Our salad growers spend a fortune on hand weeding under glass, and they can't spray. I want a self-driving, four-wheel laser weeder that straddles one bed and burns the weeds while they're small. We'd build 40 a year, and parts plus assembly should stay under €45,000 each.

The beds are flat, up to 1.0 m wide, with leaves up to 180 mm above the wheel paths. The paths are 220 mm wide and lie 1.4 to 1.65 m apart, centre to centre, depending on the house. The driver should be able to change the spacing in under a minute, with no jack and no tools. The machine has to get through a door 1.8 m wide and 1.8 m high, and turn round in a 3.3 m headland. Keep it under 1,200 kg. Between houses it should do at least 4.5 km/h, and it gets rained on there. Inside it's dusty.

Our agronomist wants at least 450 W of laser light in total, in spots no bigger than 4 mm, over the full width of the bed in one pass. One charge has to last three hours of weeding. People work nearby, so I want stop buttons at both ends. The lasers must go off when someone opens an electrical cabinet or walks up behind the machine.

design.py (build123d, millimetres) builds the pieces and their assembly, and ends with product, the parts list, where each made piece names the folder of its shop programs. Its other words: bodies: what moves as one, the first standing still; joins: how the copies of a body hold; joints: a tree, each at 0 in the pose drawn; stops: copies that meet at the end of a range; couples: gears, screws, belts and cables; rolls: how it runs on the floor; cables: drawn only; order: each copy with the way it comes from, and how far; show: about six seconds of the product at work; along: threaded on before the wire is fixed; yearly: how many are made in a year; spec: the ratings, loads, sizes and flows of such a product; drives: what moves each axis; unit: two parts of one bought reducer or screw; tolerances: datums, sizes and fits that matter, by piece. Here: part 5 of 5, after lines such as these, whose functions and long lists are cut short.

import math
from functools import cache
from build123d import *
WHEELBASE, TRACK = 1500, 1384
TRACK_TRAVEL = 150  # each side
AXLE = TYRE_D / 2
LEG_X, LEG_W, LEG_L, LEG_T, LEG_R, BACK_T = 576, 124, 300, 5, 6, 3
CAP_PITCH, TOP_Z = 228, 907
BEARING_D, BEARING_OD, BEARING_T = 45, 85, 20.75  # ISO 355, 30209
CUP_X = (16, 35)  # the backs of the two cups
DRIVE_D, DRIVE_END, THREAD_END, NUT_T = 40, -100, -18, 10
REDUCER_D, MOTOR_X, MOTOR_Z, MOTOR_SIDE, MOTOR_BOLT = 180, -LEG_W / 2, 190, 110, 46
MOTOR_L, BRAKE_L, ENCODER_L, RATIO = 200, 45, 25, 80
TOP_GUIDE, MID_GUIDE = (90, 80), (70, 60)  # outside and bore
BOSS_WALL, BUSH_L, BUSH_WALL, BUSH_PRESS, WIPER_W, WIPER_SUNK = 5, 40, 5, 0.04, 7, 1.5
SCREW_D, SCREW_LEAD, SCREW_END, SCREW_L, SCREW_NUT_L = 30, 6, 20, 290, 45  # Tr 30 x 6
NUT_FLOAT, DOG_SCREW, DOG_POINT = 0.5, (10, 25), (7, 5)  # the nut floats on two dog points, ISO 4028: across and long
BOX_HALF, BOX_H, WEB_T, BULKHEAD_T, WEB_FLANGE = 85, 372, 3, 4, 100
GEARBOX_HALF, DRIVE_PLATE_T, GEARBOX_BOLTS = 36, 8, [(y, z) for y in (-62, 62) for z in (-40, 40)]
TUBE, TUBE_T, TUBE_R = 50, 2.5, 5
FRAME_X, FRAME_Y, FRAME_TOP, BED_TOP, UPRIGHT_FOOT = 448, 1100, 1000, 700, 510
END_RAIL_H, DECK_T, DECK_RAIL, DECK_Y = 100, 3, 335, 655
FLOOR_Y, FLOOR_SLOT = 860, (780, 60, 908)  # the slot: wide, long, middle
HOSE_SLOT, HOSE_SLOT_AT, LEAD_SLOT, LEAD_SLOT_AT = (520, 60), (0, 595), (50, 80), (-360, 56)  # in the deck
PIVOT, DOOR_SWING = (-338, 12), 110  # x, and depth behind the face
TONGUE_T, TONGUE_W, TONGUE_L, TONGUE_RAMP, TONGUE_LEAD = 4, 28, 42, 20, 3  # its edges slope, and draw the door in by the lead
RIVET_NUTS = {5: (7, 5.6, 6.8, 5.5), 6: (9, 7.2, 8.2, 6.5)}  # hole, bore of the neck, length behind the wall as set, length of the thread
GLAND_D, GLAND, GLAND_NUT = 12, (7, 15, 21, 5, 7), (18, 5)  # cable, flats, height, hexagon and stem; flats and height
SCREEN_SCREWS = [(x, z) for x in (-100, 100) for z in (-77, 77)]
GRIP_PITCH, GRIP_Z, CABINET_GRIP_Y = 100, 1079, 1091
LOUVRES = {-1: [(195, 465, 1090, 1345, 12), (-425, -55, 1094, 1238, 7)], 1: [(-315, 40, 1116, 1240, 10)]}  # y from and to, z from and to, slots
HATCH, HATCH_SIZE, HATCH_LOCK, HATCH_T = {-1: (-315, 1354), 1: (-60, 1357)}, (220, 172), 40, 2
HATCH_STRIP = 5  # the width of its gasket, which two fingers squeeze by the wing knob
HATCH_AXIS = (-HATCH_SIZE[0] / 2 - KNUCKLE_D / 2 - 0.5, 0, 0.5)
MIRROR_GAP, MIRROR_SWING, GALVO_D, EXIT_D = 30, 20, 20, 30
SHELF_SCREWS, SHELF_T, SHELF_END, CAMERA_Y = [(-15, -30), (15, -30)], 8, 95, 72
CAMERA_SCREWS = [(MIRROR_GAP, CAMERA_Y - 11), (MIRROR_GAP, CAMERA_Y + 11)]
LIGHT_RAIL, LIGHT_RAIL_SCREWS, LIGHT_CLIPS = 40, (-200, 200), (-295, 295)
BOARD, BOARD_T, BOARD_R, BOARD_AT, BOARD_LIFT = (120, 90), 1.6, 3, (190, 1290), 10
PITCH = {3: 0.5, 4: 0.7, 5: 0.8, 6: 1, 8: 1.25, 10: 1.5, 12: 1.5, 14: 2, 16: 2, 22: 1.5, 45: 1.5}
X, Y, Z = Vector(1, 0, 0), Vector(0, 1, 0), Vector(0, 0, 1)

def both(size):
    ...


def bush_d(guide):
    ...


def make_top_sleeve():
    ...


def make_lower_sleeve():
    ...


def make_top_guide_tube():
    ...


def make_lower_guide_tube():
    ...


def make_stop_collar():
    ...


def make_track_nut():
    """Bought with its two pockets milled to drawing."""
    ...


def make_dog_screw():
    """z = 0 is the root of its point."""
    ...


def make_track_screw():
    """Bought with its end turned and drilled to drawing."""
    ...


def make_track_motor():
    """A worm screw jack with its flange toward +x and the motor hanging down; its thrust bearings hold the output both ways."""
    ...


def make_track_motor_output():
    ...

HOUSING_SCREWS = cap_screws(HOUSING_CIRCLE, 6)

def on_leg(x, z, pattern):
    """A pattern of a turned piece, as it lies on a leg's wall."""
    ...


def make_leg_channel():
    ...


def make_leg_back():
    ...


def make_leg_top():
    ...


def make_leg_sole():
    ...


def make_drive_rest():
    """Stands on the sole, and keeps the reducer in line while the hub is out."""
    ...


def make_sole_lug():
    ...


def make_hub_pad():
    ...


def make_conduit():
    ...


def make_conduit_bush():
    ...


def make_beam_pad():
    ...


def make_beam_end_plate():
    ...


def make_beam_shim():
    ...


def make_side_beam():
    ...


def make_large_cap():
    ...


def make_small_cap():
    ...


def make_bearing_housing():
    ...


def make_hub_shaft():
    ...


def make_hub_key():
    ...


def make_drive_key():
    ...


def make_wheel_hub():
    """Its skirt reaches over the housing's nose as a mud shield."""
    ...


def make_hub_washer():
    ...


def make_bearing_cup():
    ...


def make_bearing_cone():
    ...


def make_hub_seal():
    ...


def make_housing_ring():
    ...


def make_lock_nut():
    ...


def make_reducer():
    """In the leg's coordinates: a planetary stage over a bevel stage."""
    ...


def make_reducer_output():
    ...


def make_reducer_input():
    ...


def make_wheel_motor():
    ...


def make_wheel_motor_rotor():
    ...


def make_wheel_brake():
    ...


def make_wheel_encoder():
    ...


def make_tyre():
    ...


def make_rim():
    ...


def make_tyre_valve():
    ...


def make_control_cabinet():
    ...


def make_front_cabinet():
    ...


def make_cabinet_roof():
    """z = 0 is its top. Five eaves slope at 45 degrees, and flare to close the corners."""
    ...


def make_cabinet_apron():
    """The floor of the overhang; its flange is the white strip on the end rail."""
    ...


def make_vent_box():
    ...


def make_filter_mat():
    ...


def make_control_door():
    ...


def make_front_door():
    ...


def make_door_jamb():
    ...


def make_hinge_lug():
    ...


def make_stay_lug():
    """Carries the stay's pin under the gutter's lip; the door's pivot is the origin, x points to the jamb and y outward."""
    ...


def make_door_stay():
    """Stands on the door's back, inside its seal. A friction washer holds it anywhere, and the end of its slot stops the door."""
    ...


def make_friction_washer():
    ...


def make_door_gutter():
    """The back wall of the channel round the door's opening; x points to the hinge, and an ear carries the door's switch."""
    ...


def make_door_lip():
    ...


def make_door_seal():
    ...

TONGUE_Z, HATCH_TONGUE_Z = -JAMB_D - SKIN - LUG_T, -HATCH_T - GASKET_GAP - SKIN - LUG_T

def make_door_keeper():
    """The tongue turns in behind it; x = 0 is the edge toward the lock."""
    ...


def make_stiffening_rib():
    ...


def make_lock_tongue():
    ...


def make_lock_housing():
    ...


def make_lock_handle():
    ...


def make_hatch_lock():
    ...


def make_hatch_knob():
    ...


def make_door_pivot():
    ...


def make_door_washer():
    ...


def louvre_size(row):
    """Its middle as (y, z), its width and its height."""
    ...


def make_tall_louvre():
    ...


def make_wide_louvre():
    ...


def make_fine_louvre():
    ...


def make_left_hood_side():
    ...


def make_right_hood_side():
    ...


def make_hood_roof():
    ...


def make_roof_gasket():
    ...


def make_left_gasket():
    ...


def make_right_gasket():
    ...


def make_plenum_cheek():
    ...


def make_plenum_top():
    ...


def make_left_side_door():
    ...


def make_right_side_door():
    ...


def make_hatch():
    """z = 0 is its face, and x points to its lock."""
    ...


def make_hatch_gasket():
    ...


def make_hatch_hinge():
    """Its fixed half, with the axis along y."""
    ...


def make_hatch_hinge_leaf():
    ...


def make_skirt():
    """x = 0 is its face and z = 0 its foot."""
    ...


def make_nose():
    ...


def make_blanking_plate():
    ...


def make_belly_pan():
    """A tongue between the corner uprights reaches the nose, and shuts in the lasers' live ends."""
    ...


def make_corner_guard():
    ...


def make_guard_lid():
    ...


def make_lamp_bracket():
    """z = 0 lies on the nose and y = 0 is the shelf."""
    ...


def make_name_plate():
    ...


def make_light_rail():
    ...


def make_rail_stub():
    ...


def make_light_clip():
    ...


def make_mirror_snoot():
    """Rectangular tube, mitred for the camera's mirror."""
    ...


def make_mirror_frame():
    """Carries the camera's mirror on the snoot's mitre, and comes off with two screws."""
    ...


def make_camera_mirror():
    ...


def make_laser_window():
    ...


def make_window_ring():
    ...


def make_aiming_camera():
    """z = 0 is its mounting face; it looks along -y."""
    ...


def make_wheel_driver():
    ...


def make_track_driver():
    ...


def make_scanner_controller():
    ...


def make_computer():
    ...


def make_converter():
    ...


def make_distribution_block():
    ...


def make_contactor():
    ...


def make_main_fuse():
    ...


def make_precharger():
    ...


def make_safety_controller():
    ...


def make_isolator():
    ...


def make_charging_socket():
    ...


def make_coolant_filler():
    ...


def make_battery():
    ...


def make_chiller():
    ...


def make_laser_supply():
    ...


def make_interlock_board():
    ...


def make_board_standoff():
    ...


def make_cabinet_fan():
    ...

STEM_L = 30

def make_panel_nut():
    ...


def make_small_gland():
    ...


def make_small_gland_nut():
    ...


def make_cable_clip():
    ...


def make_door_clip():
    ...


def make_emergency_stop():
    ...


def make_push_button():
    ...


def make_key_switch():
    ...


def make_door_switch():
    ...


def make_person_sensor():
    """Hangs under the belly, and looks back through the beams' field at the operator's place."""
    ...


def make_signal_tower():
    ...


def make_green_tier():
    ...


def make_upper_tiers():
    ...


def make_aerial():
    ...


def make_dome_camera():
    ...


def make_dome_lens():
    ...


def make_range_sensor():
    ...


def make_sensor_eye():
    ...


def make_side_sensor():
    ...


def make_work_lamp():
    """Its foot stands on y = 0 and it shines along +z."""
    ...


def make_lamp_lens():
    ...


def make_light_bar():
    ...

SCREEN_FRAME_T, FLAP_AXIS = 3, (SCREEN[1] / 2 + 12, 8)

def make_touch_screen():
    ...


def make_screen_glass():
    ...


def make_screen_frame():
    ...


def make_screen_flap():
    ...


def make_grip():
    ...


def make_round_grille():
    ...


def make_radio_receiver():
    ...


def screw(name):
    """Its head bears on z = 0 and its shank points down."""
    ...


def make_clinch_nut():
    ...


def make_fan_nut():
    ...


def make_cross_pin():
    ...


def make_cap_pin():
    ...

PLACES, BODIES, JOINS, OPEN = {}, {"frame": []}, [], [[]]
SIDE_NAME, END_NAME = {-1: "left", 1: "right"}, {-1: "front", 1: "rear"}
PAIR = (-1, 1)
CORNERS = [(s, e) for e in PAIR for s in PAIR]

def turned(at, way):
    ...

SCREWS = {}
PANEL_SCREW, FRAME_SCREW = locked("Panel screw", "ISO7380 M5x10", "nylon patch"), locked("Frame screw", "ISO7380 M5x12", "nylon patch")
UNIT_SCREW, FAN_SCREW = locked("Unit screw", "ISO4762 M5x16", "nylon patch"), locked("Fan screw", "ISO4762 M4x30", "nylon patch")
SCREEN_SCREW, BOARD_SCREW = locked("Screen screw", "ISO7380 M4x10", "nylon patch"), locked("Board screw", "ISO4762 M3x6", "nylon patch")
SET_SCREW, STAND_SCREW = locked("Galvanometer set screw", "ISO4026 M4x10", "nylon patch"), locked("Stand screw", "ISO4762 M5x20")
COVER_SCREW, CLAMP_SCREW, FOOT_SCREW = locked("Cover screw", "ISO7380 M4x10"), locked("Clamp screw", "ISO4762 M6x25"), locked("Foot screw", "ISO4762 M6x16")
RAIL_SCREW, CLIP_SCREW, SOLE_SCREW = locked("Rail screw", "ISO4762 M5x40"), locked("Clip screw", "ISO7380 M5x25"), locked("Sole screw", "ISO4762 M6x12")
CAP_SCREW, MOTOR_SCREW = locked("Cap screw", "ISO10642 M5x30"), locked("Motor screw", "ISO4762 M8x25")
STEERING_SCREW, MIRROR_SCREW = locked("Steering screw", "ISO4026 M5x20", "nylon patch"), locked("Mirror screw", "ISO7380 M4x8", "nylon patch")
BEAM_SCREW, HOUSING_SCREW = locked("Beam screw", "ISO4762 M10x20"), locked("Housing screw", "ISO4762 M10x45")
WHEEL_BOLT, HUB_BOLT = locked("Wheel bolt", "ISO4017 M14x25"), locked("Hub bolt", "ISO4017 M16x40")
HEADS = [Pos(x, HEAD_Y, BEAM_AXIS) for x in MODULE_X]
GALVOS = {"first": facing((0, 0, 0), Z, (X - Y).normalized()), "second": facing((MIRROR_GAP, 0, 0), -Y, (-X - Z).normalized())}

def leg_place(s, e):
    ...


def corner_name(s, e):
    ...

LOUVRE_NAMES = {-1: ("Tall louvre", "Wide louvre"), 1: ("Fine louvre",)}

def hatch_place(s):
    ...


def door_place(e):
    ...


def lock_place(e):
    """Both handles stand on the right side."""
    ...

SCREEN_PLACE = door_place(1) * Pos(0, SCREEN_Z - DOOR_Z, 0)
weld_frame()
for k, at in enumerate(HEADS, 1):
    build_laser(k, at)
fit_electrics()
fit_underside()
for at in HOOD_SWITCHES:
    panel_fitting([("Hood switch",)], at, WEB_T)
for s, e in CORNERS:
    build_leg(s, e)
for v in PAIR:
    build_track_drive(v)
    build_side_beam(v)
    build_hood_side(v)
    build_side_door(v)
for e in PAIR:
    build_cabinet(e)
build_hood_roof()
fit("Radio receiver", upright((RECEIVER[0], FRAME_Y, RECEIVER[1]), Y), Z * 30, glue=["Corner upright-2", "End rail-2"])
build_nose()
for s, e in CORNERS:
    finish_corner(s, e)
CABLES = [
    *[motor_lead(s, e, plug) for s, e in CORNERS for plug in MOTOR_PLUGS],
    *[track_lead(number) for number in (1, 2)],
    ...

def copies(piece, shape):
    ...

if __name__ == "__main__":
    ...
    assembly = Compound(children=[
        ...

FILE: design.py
        *copies("Mirror snoot", make_mirror_snoot()),  # Mirror snoot
        *copies("Laser window", make_laser_window()),  # Laser window
        *copies("Window ring", make_window_ring()),  # Window ring
        *copies("Mirror frame", make_mirror_frame()),  # Mirror frame
        *copies("Mirror screw, nylon patch", screw(SCREWS["Mirror screw, nylon patch"])),  # Mirror screw, nylon patch
        *copies("Camera mirror", make_camera_mirror()),  # Camera mirror
        *copies("Aiming camera", make_aiming_camera()),  # Aiming camera
        *copies("Unit screw, nylon patch", screw(SCREWS["Unit screw, nylon patch"])),  # Unit screw, nylon patch
        *copies("Laser supply", make_laser_supply()),  # Laser supply
        *copies("Chiller", make_chiller()),  # Chiller
        *copies("Battery", make_battery()),  # Battery
        *copies("Wheel driver", make_wheel_driver()),  # Wheel driver
        *copies("Track driver", make_track_driver()),  # Track driver
        *copies("Distribution block", make_distribution_block()),  # Distribution block
        *copies("Converter", make_converter()),  # Converter
        *copies("Contactor", make_contactor()),  # Contactor
        *copies("Main fuse", make_main_fuse()),  # Main fuse
        *copies("Precharger", make_precharger()),  # Precharger
        *copies("Computer", make_computer()),  # Computer
        *copies("Scanner controller", make_scanner_controller()),  # Scanner controller
        *copies("Safety controller", make_safety_controller()),  # Safety controller
        *copies("Isolator", make_isolator()),  # Isolator
        *copies("Charging socket", make_charging_socket()),  # Charging socket
        *copies("Coolant filler", make_coolant_filler()),  # Coolant filler
        *copies("Cable clip", make_cable_clip()),  # Cable clip
        *copies("Frame screw, nylon patch", screw(SCREWS["Frame screw, nylon patch"])),  # Frame screw, nylon patch
        *copies("Board standoff", make_board_standoff()),  # Board standoff
        *copies("Interlock board", make_interlock_board()),  # Interlock board
        *copies("Board screw, nylon patch", screw(SCREWS["Board screw, nylon patch"])),  # Board screw, nylon patch
        *copies("Belly pan", make_belly_pan()),  # Belly pan
        *copies("Small gland", make_small_gland()),  # Small gland
        *copies("Small gland nut", make_small_gland_nut()),  # Small gland nut
        *copies("Person sensor", make_person_sensor()),  # Person sensor
        *copies("Panel nut", make_panel_nut()),  # Panel nut
        *copies("Light rail", make_light_rail()),  # Light rail
        *copies("Rail screw, thread lock", screw(SCREWS["Rail screw, thread lock"])),  # Rail screw, thread lock
        *copies("Rail stub", make_rail_stub()),  # Rail stub
        *copies("Light bar", make_light_bar()),  # Light bar
        *copies("Light clip", make_light_clip()),  # Light clip
        *copies("Clip screw, thread lock", screw(SCREWS["Clip screw, thread lock"])),  # Clip screw, thread lock
        *copies("Skirt", make_skirt()),  # Skirt
        *copies("Name plate", make_name_plate()),  # Name plate
        *copies("Hood switch", make_door_switch()),  # Hood switch
        *copies("Leg channel", make_leg_channel()),  # Leg channel
        *copies("Sole lug", make_sole_lug()),  # Sole lug
        *copies("Leg back", make_leg_back()),  # Leg back
        *copies("Hub pad", make_hub_pad()),  # Hub pad
        *copies("Top sleeve", make_top_sleeve()),  # Top sleeve
        *copies("Lower sleeve", make_lower_sleeve()),  # Lower sleeve

        *copies("Conduit", make_conduit()),  # Conduit
        *copies("Leg top", make_leg_top()),  # Leg top
        *copies("Beam pad", make_beam_pad()),  # Beam pad
        *copies("Conduit bush", make_conduit_bush()),  # Conduit bush
        *copies("Reducer", make_reducer()),  # Reducer
        *copies("Reducer output", make_reducer_output()),  # Reducer output
        *copies("Reducer input", make_reducer_input()),  # Reducer input
        *copies("Wheel motor", make_wheel_motor()),  # Wheel motor
        *copies("Wheel motor rotor", make_wheel_motor_rotor()),  # Wheel motor rotor
        *copies("Wheel brake", make_wheel_brake()),  # Wheel brake
        *copies("Wheel encoder", make_wheel_encoder()),  # Wheel encoder
        *copies("Motor screw, thread lock", screw(SCREWS["Motor screw, thread lock"])),  # Motor screw, thread lock
        *copies("Bearing housing", make_bearing_housing()),  # Bearing housing
        *copies("Bearing cup", make_bearing_cup()),  # Bearing cup
        *copies("Bearing cone", make_bearing_cone()),  # Bearing cone
        *copies("Hub seal", make_hub_seal()),  # Hub seal
        *copies("Hub shaft", make_hub_shaft()),  # Hub shaft
        *copies("Lock nut", make_lock_nut()),  # Lock nut
        *copies("Housing ring", make_housing_ring()),  # Housing ring
        *copies("Drive key", make_drive_key()),  # Drive key
        *copies("Hub key", make_hub_key()),  # Hub key
        *copies("Housing screw, thread lock", screw(SCREWS["Housing screw, thread lock"])),  # Housing screw, thread lock
        *copies("Wheel hub", make_wheel_hub()),  # Wheel hub
        *copies("Hub washer", make_hub_washer()),  # Hub washer
        *copies("Hub bolt, thread lock", screw(SCREWS["Hub bolt, thread lock"])),  # Hub bolt, thread lock
        *copies("Leg sole", make_leg_sole()),  # Leg sole
        *copies("Drive rest", make_drive_rest()),  # Drive rest
        *copies("Sole screw, thread lock", screw(SCREWS["Sole screw, thread lock"])),  # Sole screw, thread lock
        *copies("Small cap", make_small_cap()),  # Small cap
        *copies("Cap screw, thread lock", screw(SCREWS["Cap screw, thread lock"])),  # Cap screw, thread lock
        *copies("Top guide tube", make_top_guide_tube()),  # Top guide tube
        *copies("Lower guide tube", make_lower_guide_tube()),  # Lower guide tube
        *copies("Stop collar", make_stop_collar()),  # Stop collar
        *copies("Left track nut", make_track_nut()),  # Left track nut
        *copies("Collar screw, thread lock", make_dog_screw()),  # Collar screw, thread lock
        *copies("Right track nut", make_track_nut()),  # Right track nut
        *copies("Track motor", make_track_motor()),  # Track motor
        *copies("Track motor output", make_track_motor_output()),  # Track motor output
        *copies("Left track screw", make_track_screw()),  # Left track screw
        *copies("Cross pin", make_cross_pin()),  # Cross pin
        *copies("Large cap", make_large_cap()),  # Large cap
        *copies("Cap pin", make_cap_pin()),  # Cap pin
        *copies("Right track screw", make_track_screw()),  # Right track screw
        *copies("Side beam", make_side_beam()),  # Side beam
        *copies("Beam end plate", make_beam_end_plate()),  # Beam end plate
        *copies("Beam shim", make_beam_shim()),  # Beam shim
        *copies("Beam screw, thread lock", screw(SCREWS["Beam screw, thread lock"])),  # Beam screw, thread lock
        *copies("Left hood side", make_left_hood_side()),  # Left hood side
        *copies("Clinch nut", make_clinch_nut()),  # Clinch nut
        *copies("Grip", make_grip()),  # Grip
        *copies("Left side door", make_left_side_door()),  # Left side door
        *copies("Door keeper", make_door_keeper()),  # Door keeper
        *copies("Hatch hinge", make_hatch_hinge()),  # Hatch hinge
        *copies("Hatch hinge leaf", make_hatch_hinge_leaf()),  # Hatch hinge leaf
        *copies("Hatch", make_hatch()),  # Hatch
        *copies("Hatch gasket", make_hatch_gasket()),  # Hatch gasket
        *copies("Hatch lock", make_hatch_lock()),  # Hatch lock
        *copies("Hatch knob", make_hatch_knob()),  # Hatch knob
        *copies("Lock tongue", make_lock_tongue()),  # Lock tongue
        *copies("Fan nut", make_fan_nut()),  # Fan nut
        *copies("Tall louvre", make_tall_louvre()),  # Tall louvre
        *copies("Wide louvre", make_wide_louvre()),  # Wide louvre
        *copies("Dome camera", make_dome_camera()),  # Dome camera
        *copies("Dome lens", make_dome_lens()),  # Dome lens
        *copies("Side sensor", make_side_sensor()),  # Side sensor
        *copies("Left gasket", make_left_gasket()),  # Left gasket
        *copies("Right hood side", make_right_hood_side()),  # Right hood side
        *copies("Plenum cheek", make_plenum_cheek()),  # Plenum cheek
        *copies("Plenum top", make_plenum_top()),  # Plenum top
        *copies("Fine louvre", make_fine_louvre()),  # Fine louvre
        *copies("Round grille", make_round_grille()),  # Round grille
        *copies("Right side door", make_right_side_door()),  # Right side door
        *copies("Right gasket", make_right_gasket()),  # Right gasket
        *copies("Front cabinet", make_front_cabinet()),  # Front cabinet
        *copies("Cabinet apron", make_cabinet_apron()),  # Cabinet apron
        *copies("Door jamb", make_door_jamb()),  # Door jamb
        *copies("Hinge lug", make_hinge_lug()),  # Hinge lug
        *copies("Door gutter", make_door_gutter()),  # Door gutter
        *copies("Door lip", make_door_lip()),  # Door lip
        *copies("Stay lug", make_stay_lug()),  # Stay lug
        *copies("Cabinet roof", make_cabinet_roof()),  # Cabinet roof
        *copies("Stiffening rib", make_stiffening_rib()),  # Stiffening rib
        *copies("Cabinet fan", make_cabinet_fan()),  # Cabinet fan
        *copies("Fan screw, nylon patch", screw(SCREWS["Fan screw, nylon patch"])),  # Fan screw, nylon patch
        *copies("Vent box", make_vent_box()),  # Vent box
        *copies("Filter mat", make_filter_mat()),  # Filter mat
        *copies("Door switch", make_door_switch()),  # Door switch
        *copies("Emergency stop", make_emergency_stop()),  # Emergency stop
        *copies("Signal tower", make_signal_tower()),  # Signal tower
        *copies("Green tier", make_green_tier()),  # Green tier
        *copies("Upper tiers", make_upper_tiers()),  # Upper tiers
        *copies("Front door", make_front_door()),  # Front door
        *copies("Door stay", make_door_stay()),  # Door stay
        *copies("Door seal", make_door_seal()),  # Door seal
        *copies("Friction washer", make_friction_washer()),  # Friction washer
        *copies("Door pivot", make_door_pivot()),  # Door pivot
        *copies("Door washer", make_door_washer()),  # Door washer
        *copies("Lock housing", make_lock_housing()),  # Lock housing
        *copies("Lock handle", make_lock_handle()),  # Lock handle
        *copies("Control cabinet", make_control_cabinet()),  # Control cabinet
        *copies("Aerial", make_aerial()),  # Aerial
        *copies("Control door", make_control_door()),  # Control door
        *copies("Screen frame", make_screen_frame()),  # Screen frame
        *copies("Screen flap", make_screen_flap()),  # Screen flap
        *copies("Touch screen", make_touch_screen()),  # Touch screen
        *copies("Screen glass", make_screen_glass()),  # Screen glass
        *copies("Black button", make_push_button()),  # Black button
        *copies("Green button", make_push_button()),  # Green button
        *copies("Red button", make_push_button()),  # Red button
        *copies("Key switch", make_key_switch()),  # Key switch
        *copies("Door clip", make_door_clip()),  # Door clip
        *copies("Hood roof", make_hood_roof()),  # Hood roof
        *copies("Roof gasket", make_roof_gasket()),  # Roof gasket
        *copies("Radio receiver", make_radio_receiver()),  # Radio receiver
        *copies("Nose", make_nose()),  # Nose
        *copies("Nose rib", make_stiffening_rib()),  # Nose rib
        *copies("Blanking plate", make_blanking_plate()),  # Blanking plate
        *copies("Range sensor", make_range_sensor()),  # Range sensor
        *copies("Sensor eye", make_sensor_eye()),  # Sensor eye
        *copies("Lamp bracket", make_lamp_bracket()),  # Lamp bracket
        *copies("Work lamp", make_work_lamp()),  # Work lamp
        *copies("Lamp lens", make_lamp_lens()),  # Lamp lens
        *copies("Corner guard", make_corner_guard()),  # Corner guard
        *copies("Guard lid", make_guard_lid()),  # Guard lid
        *copies("Rim", make_rim()),  # Rim
        *copies("Tyre", make_tyre()),  # Tyre
        *copies("Tyre valve", make_tyre_valve()),  # Tyre valve
        *copies("Wheel bolt, thread lock", screw(SCREWS["Wheel bolt, thread lock"])),  # Wheel bolt, thread lock
    ])

BLUE, WHITE, BRIGHT, ZINC, BLACK_ALU = "#1272d8 paint", "#f1f1ee paint", "aluminium", "zinc steel", "#26272a paint"
S235, S355, DC01, ALU, ALU_SHEET = "mild steel S235", "structural steel S355", "steel DC01", "aluminium 6061-T6", "aluminium 5052-H32"
MADE = [
    (S235, BLUE, "Side rail, Cross rail, Bay rail, End rail, Upright, Corner upright, Bed angle, Corner post, Post cap, Post packer, Deck, Guide web, Control back plate, Power back plate, Bulkhead, "
                 "Drive plate, Service bracket, Side switch bracket, Roof switch bracket, Leg top, Leg sole, Drive rest, Sole lug, Hub pad, Conduit, Beam pad, Beam end plate, Side beam, Lamp bracket"),
    (S355, BLUE, "Leg channel, Leg back, Top boss, Lower boss, Top sleeve, Lower sleeve"),
    (DC01, BLUE, "Cabinet floor, Box floor, Cable duct, Skirt, Nose, Blanking plate, Corner guard, Guard lid"),
    (DC01, WHITE, "Control cabinet, Front cabinet, Cabinet roof, Cabinet apron, Vent box, Control door, Front door, Door stay, Door gutter, Door lip, Stiffening rib, "
                  "Left hood side, Right hood side, Plenum cheek, Plenum top, Hood roof, Left side door, Right side door, Hatch"),
    (S235, WHITE, "Door jamb, Hinge lug, Stay lug, Door keeper"),
    (ALU_SHEET, BRIGHT, "Belly pan, Light clip"),
    ("stainless steel 304", "stainless steel", "Name plate, Beam shim, Mirror frame"),
    (S235, ZINC, "Lock tongue"),
    (S355, ZINC, "Stop collar, Bearing housing, Wheel hub, Hub washer"),
    ("steel C45", "chrome", "Top guide tube, Lower guide tube"),
    ("alloy steel 42CrMo4", "blackened steel", "Hub shaft"),
    ("acetal (POM)", "white plastic", "Laser rear cap"),
    (ALU, BRIGHT, "Large cap, Small cap, Laser front cap, Laser saddle, Head stand, Scan head, Head cover, Camera shelf"),
    (ALU, BLACK_ALU, "Beam tube"),
    ("aluminium 6063-T6", BRIGHT, "Laser sleeve, Laser collar, Light rail, Rail stub, Mirror snoot"),
    ("silicone", "red rubber", "Laser ring"),
    ("FR4", "green plastic", "Interlock board"),
]


def threads(d, points, way, depth, male=False, pitch=None):
    return [{"male": male, "d": d, "pitch": pitch or PITCH[d], "from": list(Vector(p)), "to": list(Vector(p) + way * depth)} for p in points]


def bought(name, material, finish, grams, *lists, **more):
    return {"bought": name, "material": material, "finish": finish, "grams": grams, **({"threads": sum(lists, [])} if lists else {}), **more}


STEEL, PLASTIC, BLACK, GREY = "steel", "ABS", "black plastic", "#8d9196 paint"
STAINLESS = {"material": "stainless steel 304", "finish": "stainless steel"}
STEM = threads(22, [(0, 0, 0)], -Z, STEM_L, True)
WHEEL_UNIT = "farm wheel 6.50-16 R-1, tyre on a 16 inch steel rim"
REDUCER_UNIT = "right-angle planetary reducer 80:1, 550 N m rated, 1100 N m peak, hollow output 40 with two keyways"
MOTOR_UNIT = "brushless servo motor 48 V 2.2 kW, 7 N m, 3000 rpm, with encoder and 24 V spring brake 8 N m with latching hand release"
BEARING_UNIT = "taper roller bearing 30209, 45 x 85 x 20.75"
TRACK_UNIT = "worm screw-jack gear motor 48 V 200 W, 60:1, 50 rpm, 22 N m, with thrust bearings for 25 kN and multi-turn absolute encoder"
SCREW_UNIT = "trapezoidal lead screw Tr30x6 {} hand, with graphite-plugged bronze nut"
GALVO_UNIT = "galvanometer scanner motor, 12 mm aperture, with mirror and angle encoder"
LOCK_UNIT, FLAP_UNIT = "quarter-turn cabinet handle with detent", "clear screen cover with torque hinge"
KNOB_UNIT, HINGE_UNIT = "quarter-turn wing-knob lock with detent", "weld-on torque hinge 60 x 8, 0.5 N m, with a stop at 110 degrees"
TOWER_UNIT, DOME_UNIT, LAMP_UNIT = "signal tower lamp 24 V, three tiers", "dome camera 24 V", "LED work lamp 24 V 48 W"
SCREEN_UNIT, RANGE_UNIT = "touch screen 8 inch 24 V", "stereo depth camera 24 V"
BOUGHT = {
    "Tyre": bought(WHEEL_UNIT, "rubber NR", "#2e2c2b rubber", 14500),
    "Rim": bought(WHEEL_UNIT, STEEL, WHITE, 9500),
    "Tyre valve": bought(WHEEL_UNIT, "brass", "blackened steel", 20),
    "Reducer": bought(REDUCER_UNIT, "aluminium", GREY, 6600, threads(10, on_leg(-LEG_T, 0, HOUSING_SCREWS), -X, 24),
                      threads(8, [(MOTOR_X + a, b, MOTOR_Z) for a in both(2 * MOTOR_BOLT) for b in both(2 * MOTOR_BOLT)], -Z, 16)),
    "Reducer output": bought(REDUCER_UNIT, STEEL, "ground steel", 2700),
    "Reducer input": bought(REDUCER_UNIT, STEEL, "ground steel", 1500),
    "Wheel motor": bought(MOTOR_UNIT, STEEL, "black paint", 5400),
    "Wheel motor rotor": bought(MOTOR_UNIT, STEEL, "ground steel", 2900),
    "Wheel brake": bought(MOTOR_UNIT, STEEL, GREY, 1100),
    "Wheel encoder": bought(MOTOR_UNIT, PLASTIC, "red plastic", 200),
    "Bearing cup": bought(BEARING_UNIT, "bearing steel 100Cr6", "ground steel", 158),
    "Bearing cone": bought(BEARING_UNIT, "bearing steel 100Cr6", "ground steel", 322),
    "Hub seal": bought("rotary shaft seal 60 x 85 x 8, type AS, nbr", "rubber NBR", "black rubber", 45),
    "Housing ring": {"bought": "ORING 104.6x3", "material": "rubber NBR", "finish": "black rubber"},
    "Lock nut": bought("self-locking bearing nut M45 x 1.5, with nylon ring", STEEL, ZINC, 120, threads(45, [(0, 0, 0)], Z, NUT_T)),
    "Hub key": bought("parallel key DIN6885 A 12 x 8 x 50", "steel C45", "ground steel", 36),
    "Drive key": bought("parallel key DIN6885 A 12 x 8 x 70", "steel C45", "ground steel", 50),
    **{f"{size} bush": bought(f"dry bush, fibre-wound with PTFE liner, {guide[0]} x {bush_d(guide)} x {BUSH_L}", "glass fibre epoxy", BLACK, grams)
       for size, guide, grams in (("Top", TOP_GUIDE, 115), ("Lower", MID_GUIDE, 90))},
    "Top wiper": bought("metal-cased rod wiper 90 x 100 x 7", "rubber NBR", "black rubber", 14),
    "Lower wiper": bought("metal-cased rod wiper 70 x 80 x 7", "rubber NBR", "black rubber", 11),
    "Track motor": bought(TRACK_UNIT, "aluminium", GREY, 5000, threads(8, [(GEARBOX_HALF, y, z) for y, z in GEARBOX_BOLTS], -X, 20)),
    "Track motor output": bought(TRACK_UNIT, STEEL, "ground steel", 1000),
    **{f"{side} track screw": bought(SCREW_UNIT.format(side.lower()), "steel C45", "ground steel", 1200) for side in ("Left", "Right")},
    **{f"{side} track nut": bought(SCREW_UNIT.format(side.lower()), "phosphor bronze", "phosphor bronze", 1050) for side in ("Left", "Right")},
    "Collar screw, thread lock": bought("dog-point set screw M10 x 25, 45H", STEEL, "blackened steel", 11, threads(DOG_SCREW[0], [(0, 0, 0)], Z, DOG_SCREW[1] - DOG_POINT[1], True)),
    "Cross pin": bought("heavy-duty spring pin 8 x 35", "spring steel", "blackened steel", 8),
    "Cap pin": bought("heavy-duty spring pin 4 x 16", "spring steel", "blackened steel", 1),
    "Laser tube": bought("sealed CO2 laser tube 130 W, water cooled, 80 x 1740", "glass", "clear", 3600),
    "Terminal boot": bought("silicone terminal boot 40 kV", "silicone", "red rubber", 26),
    "Focus lens": bought("zinc selenide lens 15, f 850", "glass", "#e8b820 plastic", 3),  # the soil is 855 away, by both mirrors
    "Laser window": bought("zinc selenide window 38.1 x 4", "glass", "#e8b820 plastic", 24),
    "Window ring": {"bought": "ORING 32x2.5", "material": "rubber NBR", "finish": "black rubber"},
    "Camera mirror": bought("zinc selenide dichroic mirror 70 x 56 x 2, hard coated, passes 10.6 um", "glass", "#b7c238 plastic", 41),
    "Galvanometer": bought(GALVO_UNIT, STEEL, "blackened steel", 60),
    "Scan mirror": bought(GALVO_UNIT, STEEL, "chrome", 15),
    "Aiming camera": bought("machine vision camera with lens", "aluminium", "black paint", 130, threads(5, [(0, y - CAMERA_Y, 0) for _, y in CAMERA_SCREWS], -Z, 10)),
    "Battery": bought("LiFePO4 battery 48 V 200 Ah, 400 A, with protection and thermistor", STEEL, "stainless steel", 80000),
    "Isolator": bought("lockable battery isolator 48 V 400 A", PLASTIC, "#d8202a plastic", 350),
    "Charging socket": bought("battery charging socket 48 V 80 A", PLASTIC, BLACK, 150),
    "Coolant filler": bought("self-sealing fill coupling with cap, flanged", "acetal (POM)", "white plastic", 110),
    "Chiller": bought("water chiller 48 V 1100 W, cools 2500 W, with pump, fan, four circuits, and flow and temperature switches", STEEL, "#d8d8d4 paint", 38000),
    "Laser supply": bought("laser high-voltage supply 48 V 800 W", "aluminium", "#2f62b0 paint", 2600),
    "Wheel driver": bought("servo driver 48 V 50 A, 100 A peak, CAN, with safe torque off and brake output", "aluminium", "black paint", 1100),
    "Track driver": bought("motor driver 48 V 10 A, CAN, with safe torque off", "aluminium", "black paint", 300),
    "Scanner controller": bought("two-axis scanner and laser controller 24 V", "aluminium", GREY, 350),
    "Computer": bought("fanless vision computer 24 V 60 W with inertial sensor", "aluminium", "#4a4e55 paint", 2000),
    "Converter": bought("DC converter 48 V to 24 V 20 A, fused", "aluminium", BRIGHT, 1000),
    "Distribution block": bought("two-pole fused distribution block 48 V 400 A", PLASTIC, GREY, 1200),
    "Contactor": bought("DC contactor 48 V 500 A, 24 V coil, with mirror contact", PLASTIC, BLACK, 700),
    "Precharger": bought("precharge unit 48 V, with resistor and coil delay", PLASTIC, GREY, 130),
    "Safety controller": bought("safety controller 24 V 5 W, PL e, with monitored reset and contactor feedback", PLASTIC, "#e0c020 plastic", 400),
    "Door switch": bought("inductive safety sensor 24 V, two channels", PLASTIC, "#e0c020 plastic", 60, STEM),
    "Hood switch": bought("inductive safety sensor 24 V, two channels, for wiring in series", PLASTIC, "#e0c020 plastic", 60, STEM),
    "Person sensor": bought("safety radar sensor 24 V 3 W, PL d", PLASTIC, BLACK, 300, STEM),
    "Key switch": bought("key switch 22 mm 24 V, 2 NO", PLASTIC, BLACK, 50, STEM),
    "Main fuse": bought("fuse 400 A 80 V in its holder, with a tap fused at 15 A", PLASTIC, BLACK, 250),
    "Board standoff": bought("hexagon standoff M3 x 10, male and female", "brass", "brass", 2, threads(3, [(0, 0, 0)], -Z, 6, True), threads(3, [(0, 0, BOARD_LIFT)], -Z, 7)),
    "Cabinet fan": bought("fan 24 V 4 W, 120 x 25, with finger guard", PLASTIC, BLACK, 160),
    "Panel nut": bought("panel nut M22 x 1.5", "brass", "chrome", 8, threads(22, [(0, 0, 0)], Z, 5)),
    "Emergency stop": bought("emergency stop button 22 mm, twist release, 2 NC", PLASTIC, "#d8202a plastic", 70, STEM),
    **{f"{name} button": bought(f"lit push button 22 mm 24 V, {name.lower()}", PLASTIC, finish, 35, STEM) for name, finish in (("Black", BLACK), ("Green", "#19b878 plastic"), ("Red", "#d8202a plastic"))},
    "Signal tower": bought(TOWER_UNIT, PLASTIC, "#d9d6c8 plastic", 220, STEM),
    "Green tier": bought(TOWER_UNIT, "PC", "#5fe59a plastic", 40),
    "Upper tiers": bought(TOWER_UNIT, "PC", "#e6e9ee plastic", 80),
    "Aerial": bought("radio aerial 2.4 GHz", "ASA", "#55565a plastic", 60, STEM),
    "Dome camera": bought(DOME_UNIT, "ASA", "white plastic", 260, STEM),
    "Dome lens": bought(DOME_UNIT, "PC", BLACK, 30),
    "Range sensor": bought(RANGE_UNIT, "aluminium", "black paint", 140, STEM),
    "Sensor eye": bought(RANGE_UNIT, "glass", "chrome", 2),
    "Side sensor": bought("ultrasonic range sensor 24 V", "ASA", BLACK, 70, STEM),
    "Work lamp": bought(LAMP_UNIT, "aluminium", "black paint", 620, threads(6, [(0, 0, 0)], Y, 12)),
    "Lamp lens": bought(LAMP_UNIT, "PC", "#cfd3d8 plastic", 30),
    "Light bar": bought("LED light bar 24 V 40 W", "aluminium", "black paint", 700, threads(5, [(x, LIGHT_RAIL / 2, -7) for x in LIGHT_CLIPS], -Y, 10)),
    "Touch screen": bought(SCREEN_UNIT, PLASTIC, "#38393b plastic", 800, threads(4, [(x, y, SCREEN_FRAME_T) for x, y in SCREEN_SCREWS], Z, 7)),
    "Screen glass": bought(SCREEN_UNIT, "glass", "#9fb0bd plastic", 40),
    "Screen frame": bought(FLAP_UNIT, "PC", "clear", 70),
    "Screen flap": bought(FLAP_UNIT, "PC", "clear", 150),
    "Grip": bought("bow handle 100, M5", "stainless steel 304", "chrome", 70, threads(5, [(0, y, 0) for y in both(GRIP_PITCH)], Z, 12)),
    "Round grille": bought("round vent grille 220", "ASA", "#4b4c4f plastic", 150),
    **{piece: bought(f"weather louvre {w} x {h} with insect mesh", "aluminium", WHITE, round(0.009 * w * h, -1)) for s in PAIR for piece, (_, w, h) in zip(LOUVRE_NAMES[s], map(louvre_size, LOUVRES[s]))},
    "Filter mat": bought("filter mat G3, 15 thick, cut to size", "filter foam", "#55565a rubber", 20),
    "Door seal": bought("self-adhesive EPDM sponge strip 16 x 9", "EPDM foam", "black rubber", 45),
    **{f"{name} gasket": bought(f"self-adhesive EPDM sponge strip 3 thick, {metres} m", "EPDM foam", "black rubber", grams)
       for name, metres, grams in (("Roof", 4, 36), ("Left", 2.8, 22), ("Right", 2.1, 15))},
    "Hatch gasket": bought(f"self-adhesive EPDM sponge strip {HATCH_STRIP} x 3, soft, 14 kPa at 25%, 0.8 m", "EPDM foam", "black rubber", 1.2),
    "Radio receiver": bought("radio stop receiver 24 V, self-adhesive", "ASA", "#e4e2dc plastic", 50),
    "Lock housing": bought(LOCK_UNIT, "zinc", "chrome", 120, threads(22, [(0, 0, 0)], -Z, -TONGUE_Z - 1, True)),
    "Lock handle": bought(LOCK_UNIT, "zinc", "chrome", 130, threads(5, [(0, 0, TONGUE_Z - TONGUE_T)], Z, 14)),
    "Hatch lock": bought(KNOB_UNIT, "zinc", "chrome", 20, threads(22, [(0, 0, 0)], -Z, -HATCH_TONGUE_Z - 1, True)),
    "Hatch knob": bought(KNOB_UNIT, "zinc", "chrome", 24, threads(5, [(0, 0, HATCH_TONGUE_Z - TONGUE_T)], Z, 14)),
    "Hatch hinge": bought(HINGE_UNIT, STEEL, WHITE, 25),
    "Hatch hinge leaf": bought(HINGE_UNIT, STEEL, WHITE, 9),
    "Door pivot": bought("precision shoulder screw 6 x 6, M5, with nylon patch", "stainless steel 304", "stainless steel", 4, threads(5, [(0, 0, 0)], -Z, 6, True)),
    "Door washer": bought("nylon spacer 6.2 x 12 x 3", "PA6", "white plastic", 0.3),
    "Friction washer": bought("rubber friction washer 6.2 x 14 x 4.6", "rubber EPDM", "black rubber", 0.7),
    "Small gland": bought("nylon strain-relief gland M12 x 1.5, for a cable of 7", "PA6", BLACK, 4, threads(GLAND_D, [(0, 0, 0)], -Z, GLAND[4], True)),
    "Small gland nut": bought("gland locknut M12 x 1.5, nylon", "PA6", BLACK, 1, threads(GLAND_D, [(0, 0, 0)], Z, GLAND_NUT[1])),
    "Cable clip": bought("lined steel clamp for a cable of 7, M5", STEEL, ZINC, 5.5),
    "Door clip": bought("self-adhesive cable clip 7 mm, nylon", "PA6", "white plastic", 2),
    "Conduit bush": bought("barbed cable bush for tube 40 x 2", "rubber EPDM", "black rubber", 2),
    **{f"{name} grommet": bought(f"split cable-entry grommet {w} x {length}, pierced to suit", "rubber EPDM", "black rubber", grams)
       for name, (w, length, *_), grams in (("Front", FLOOR_SLOT, 215), ("Rear", FLOOR_SLOT, 215), ("Hose", HOSE_SLOT, 185), ("Lead", LEAD_SLOT, 24))},
    "Clinch nut": {"bought": "CLINCH M5"},
    "Fan nut": {"bought": "CLINCH M4"},
    **{piece: bought(f"steel rivet nut M{d} with reduced head, set in a wall of {wall}", STEEL, ZINC, grams, threads(d, [(0, 0, -wall - RIVET_NUTS[d][2])], Z, RIVET_NUTS[d][3]), set=True)
       for piece, d, wall, grams in (("Tube nut", 5, TUBE_T, 1.6), ("Plate nut", 5, WEB_T, 1.6), ("Deck nut", 6, DECK_T, 3.3))},
}


def hinge(name, on, at, axis, **more):
    return {"name": name, "type": "hinge", "on": on, "moves": name, "at": [round(v, 3) for v in at.position], "axis": turned(at, axis), **more}


JOINTS = [{"name": f"{SIDE_NAME[s]} track", "type": "slide", "on": "frame", "moves": f"{SIDE_NAME[s]} side", "at": [s * FRAME_X, WHEELBASE / 2, AXLE + TOP_Z], "axis": [s, 0, 0], "range": [0, TRACK_TRAVEL]} for s in PAIR]
JOINTS += [hinge(f"{END_NAME[e]} track screw", "frame", Pos(0, e * WHEELBASE / 2, AXLE + TOP_Z), X) for e in PAIR]
JOINTS += [hinge(f"{corner_name(s, e)} wheel", f"{SIDE_NAME[s]} side", leg_place(s, e) * Pos(CUP_X[0], 0, 0), s * X) for s, e in CORNERS]
JOINTS += [hinge(f"{corner_name(s, e)} rotor", f"{SIDE_NAME[s]} side", leg_place(s, e) * Pos(MOTOR_X, 0, MOTOR_Z + 10), Z) for s, e in CORNERS]
JOINTS += [hinge(f"{which} mirror {k}", "frame", at * place * Pos(0, 0, 21), Z, range=[-MIRROR_SWING, MIRROR_SWING]) for k, at in enumerate(HEADS, 1) for which, place in GALVOS.items()]
for n, e in enumerate(PAIR, 1):
    leaf, handle = f"{END_NAME[e]} door", f"{END_NAME[e]} handle"
    JOINTS.append(hinge(leaf, "frame", door_place(e) * Pos(-e * PIVOT[0], 0, -PIVOT[1]), e * Y, range=[0, DOOR_SWING], after={handle: 90}, holds_by=[f"Friction washer-{n}", f"Door stay-{n}"]))
    JOINTS.append(hinge(handle, leaf, lock_place(e), e * Z, range=[0, 90], holds_by=[f"Lock housing-{n}", f"Lock handle-{n}"]))
for n, s in enumerate(PAIR, 1):
    leaf, knob = f"{SIDE_NAME[s]} hatch", f"{SIDE_NAME[s]} knob"
    JOINTS.append(hinge(leaf, "frame", hatch_place(s) * Pos(HATCH_AXIS), -Y, range=[0, DOOR_SWING], after={knob: 90}, holds_by=[f"Hatch hinge-{n}", f"Hatch hinge leaf-{n}"]))
    JOINTS.append(hinge(knob, leaf, hatch_place(s) * Pos(HATCH_LOCK, 0, 0), Z, range=[0, 90], holds_by=[f"Hatch lock-{n}", f"Hatch knob-{n}"]))
JOINTS.append(hinge("flap", "rear door", SCREEN_PLACE * Pos(0, *FLAP_AXIS), X, range=[0, 180], holds_by=["Screen frame-1", "Screen flap-1"]))

MIRRORS = [f"{which} mirror {k}" for k in range(1, 5) for which in GALVOS]
TURNS = 360 / SCREW_LEAD
GUIDES = (("Top", TOP_GUIDE), ("Lower", MID_GUIDE))


def held(d, z, band):
    return {"features": [{"at": [d / 2, 0, z], "size": band}]}


def aim(*angles):
    return dict(zip(MIRRORS, angles))


product = {
    "name": "Four-wheel greenhouse laser weeding robot",
    "yearly": 40,
    "pieces": {**{piece: {"folder": piece.lower().replace(" ", "_"), "material": material, "finish": finish} for material, finish, names in MADE for piece in names.split(", ")},
               "Nose rib": {"folder": "stiffening_rib", "material": DC01, "finish": BLUE},
               **BOUGHT, **{piece: {"bought": name, **(STAINLESS if piece in (PANEL_SCREW, FRAME_SCREW, COVER_SCREW, CAP_SCREW, CLIP_SCREW) else {})} for piece, name in SCREWS.items()}},
    "bodies": BODIES,
    "joins": JOINS,
    "joints": JOINTS,
    "stops": [*[{"joint": f"{SIDE_NAME[s]} track", "at": at, "between": pair} for n, s in enumerate(PAIR, 1)
                for at, pair in ((0, [f"Top sleeve-{n}", f"Top boss-{n}"]), (TRACK_TRAVEL, [f"Stop collar-{n}", f"Top boss-{n}"]))],
              *[{"joint": f"{END_NAME[e]} door", "at": DOOR_SWING, "between": [f"Door stay-{n}", f"Door pivot-{3 * n - 2}"]} for n, e in enumerate(PAIR, 1)]],
    # Each track motor turns a left and a right screw, and the two drivers keep in step, so both motors move both sides, each with 4000 N a screw.
    "couples": [*[{"follows": f"{corner_name(s, e)} rotor", "drive": f"{corner_name(s, e)} wheel", "ratio": s * RATIO, "between": [f"Reducer input-{n}", f"Reducer output-{n}"], "unit": True} for n, (s, e) in enumerate(CORNERS, 1)],
                {"follows": "front track screw", "drive": "left track", "ratio": -TURNS, "between": ["Left track screw-1", "Left track nut-1"], "unit": True},
                {"follows": "rear track screw", "drive": "right track", "ratio": -TURNS, "between": ["Right track screw-2", "Right track nut-2"], "unit": True},
                {"follows": "right track", "drive": "front track screw", "ratio": -1 / TURNS, "between": ["Right track nut-1", "Right track screw-1"], "unit": True}],
    "drives": [*[{"joint": f"{corner_name(s, e)} wheel", "by": [f"Wheel motor-{n}", f"Wheel motor rotor-{n}"], "rated": 500, "peak": 900, "speed": 225, "brake": True} for n, (s, e) in enumerate(CORNERS, 1)],
               *[{"joint": f"{SIDE_NAME[s]} track", "by": [f"Track motor-{n}", f"Track motor output-{n}"], "rated": 8000, "peak": 12000, "speed": 5} for n, s in enumerate(PAIR, 1)],
               *[{"joint": name, "by": [f"Galvanometer-{n}", f"Scan mirror-{n}"], "rated": 0.005, "peak": 0.02, "speed": 4000} for n, name in enumerate(MIRRORS, 1)]],
    "rolls": {"along": [0, -1, 0], "wheels": [[f"{corner_name(s, e)} wheel", f"Tyre-{n}"] for n, (s, e) in enumerate(CORNERS, 1)]},
    "cables": CABLES,
    "order": OPEN[0],
    "show": [{"move": {"roll": 500, "left track": TRACK_TRAVEL}, "seconds": 2},
             {"light": True, "move": {"roll": 750, **aim(3, -8, -3, 6, 2, 8, -3, -6)}, "seconds": 0.8},
             {"move": {"roll": 1000, **aim(-3, 7, 3, -8, -3, -6, 2, 7)}, "seconds": 0.8},
             {"move": {"roll": 1250, **aim(1, -8, -2, 7, 3, 4, -2, -8)}, "seconds": 0.8},
             {"move": {"roll": 1750, "left track": 0, **aim(*[0] * 8)}, "seconds": 2}],
    "tolerances": {**{f"{size} boss": held(bush_d(guide) - BUSH_PRESS, 30, "JS7") for size, guide in GUIDES},
                   "Bearing housing": {"features": [{"at": [BEARING_OD / 2 - 0.02, 0, z], "size": "JS7"} for z in (8, 43)]},
                   "Hub shaft": held(BEARING_D + 0.02, 25, "js5")},
    "spec": {"grams": 900000,
             "volts": 48, "watts": 3000, "run_hours": 3,  # the mean draw while weeding
             "use": "vehicle, outdoor"},
}
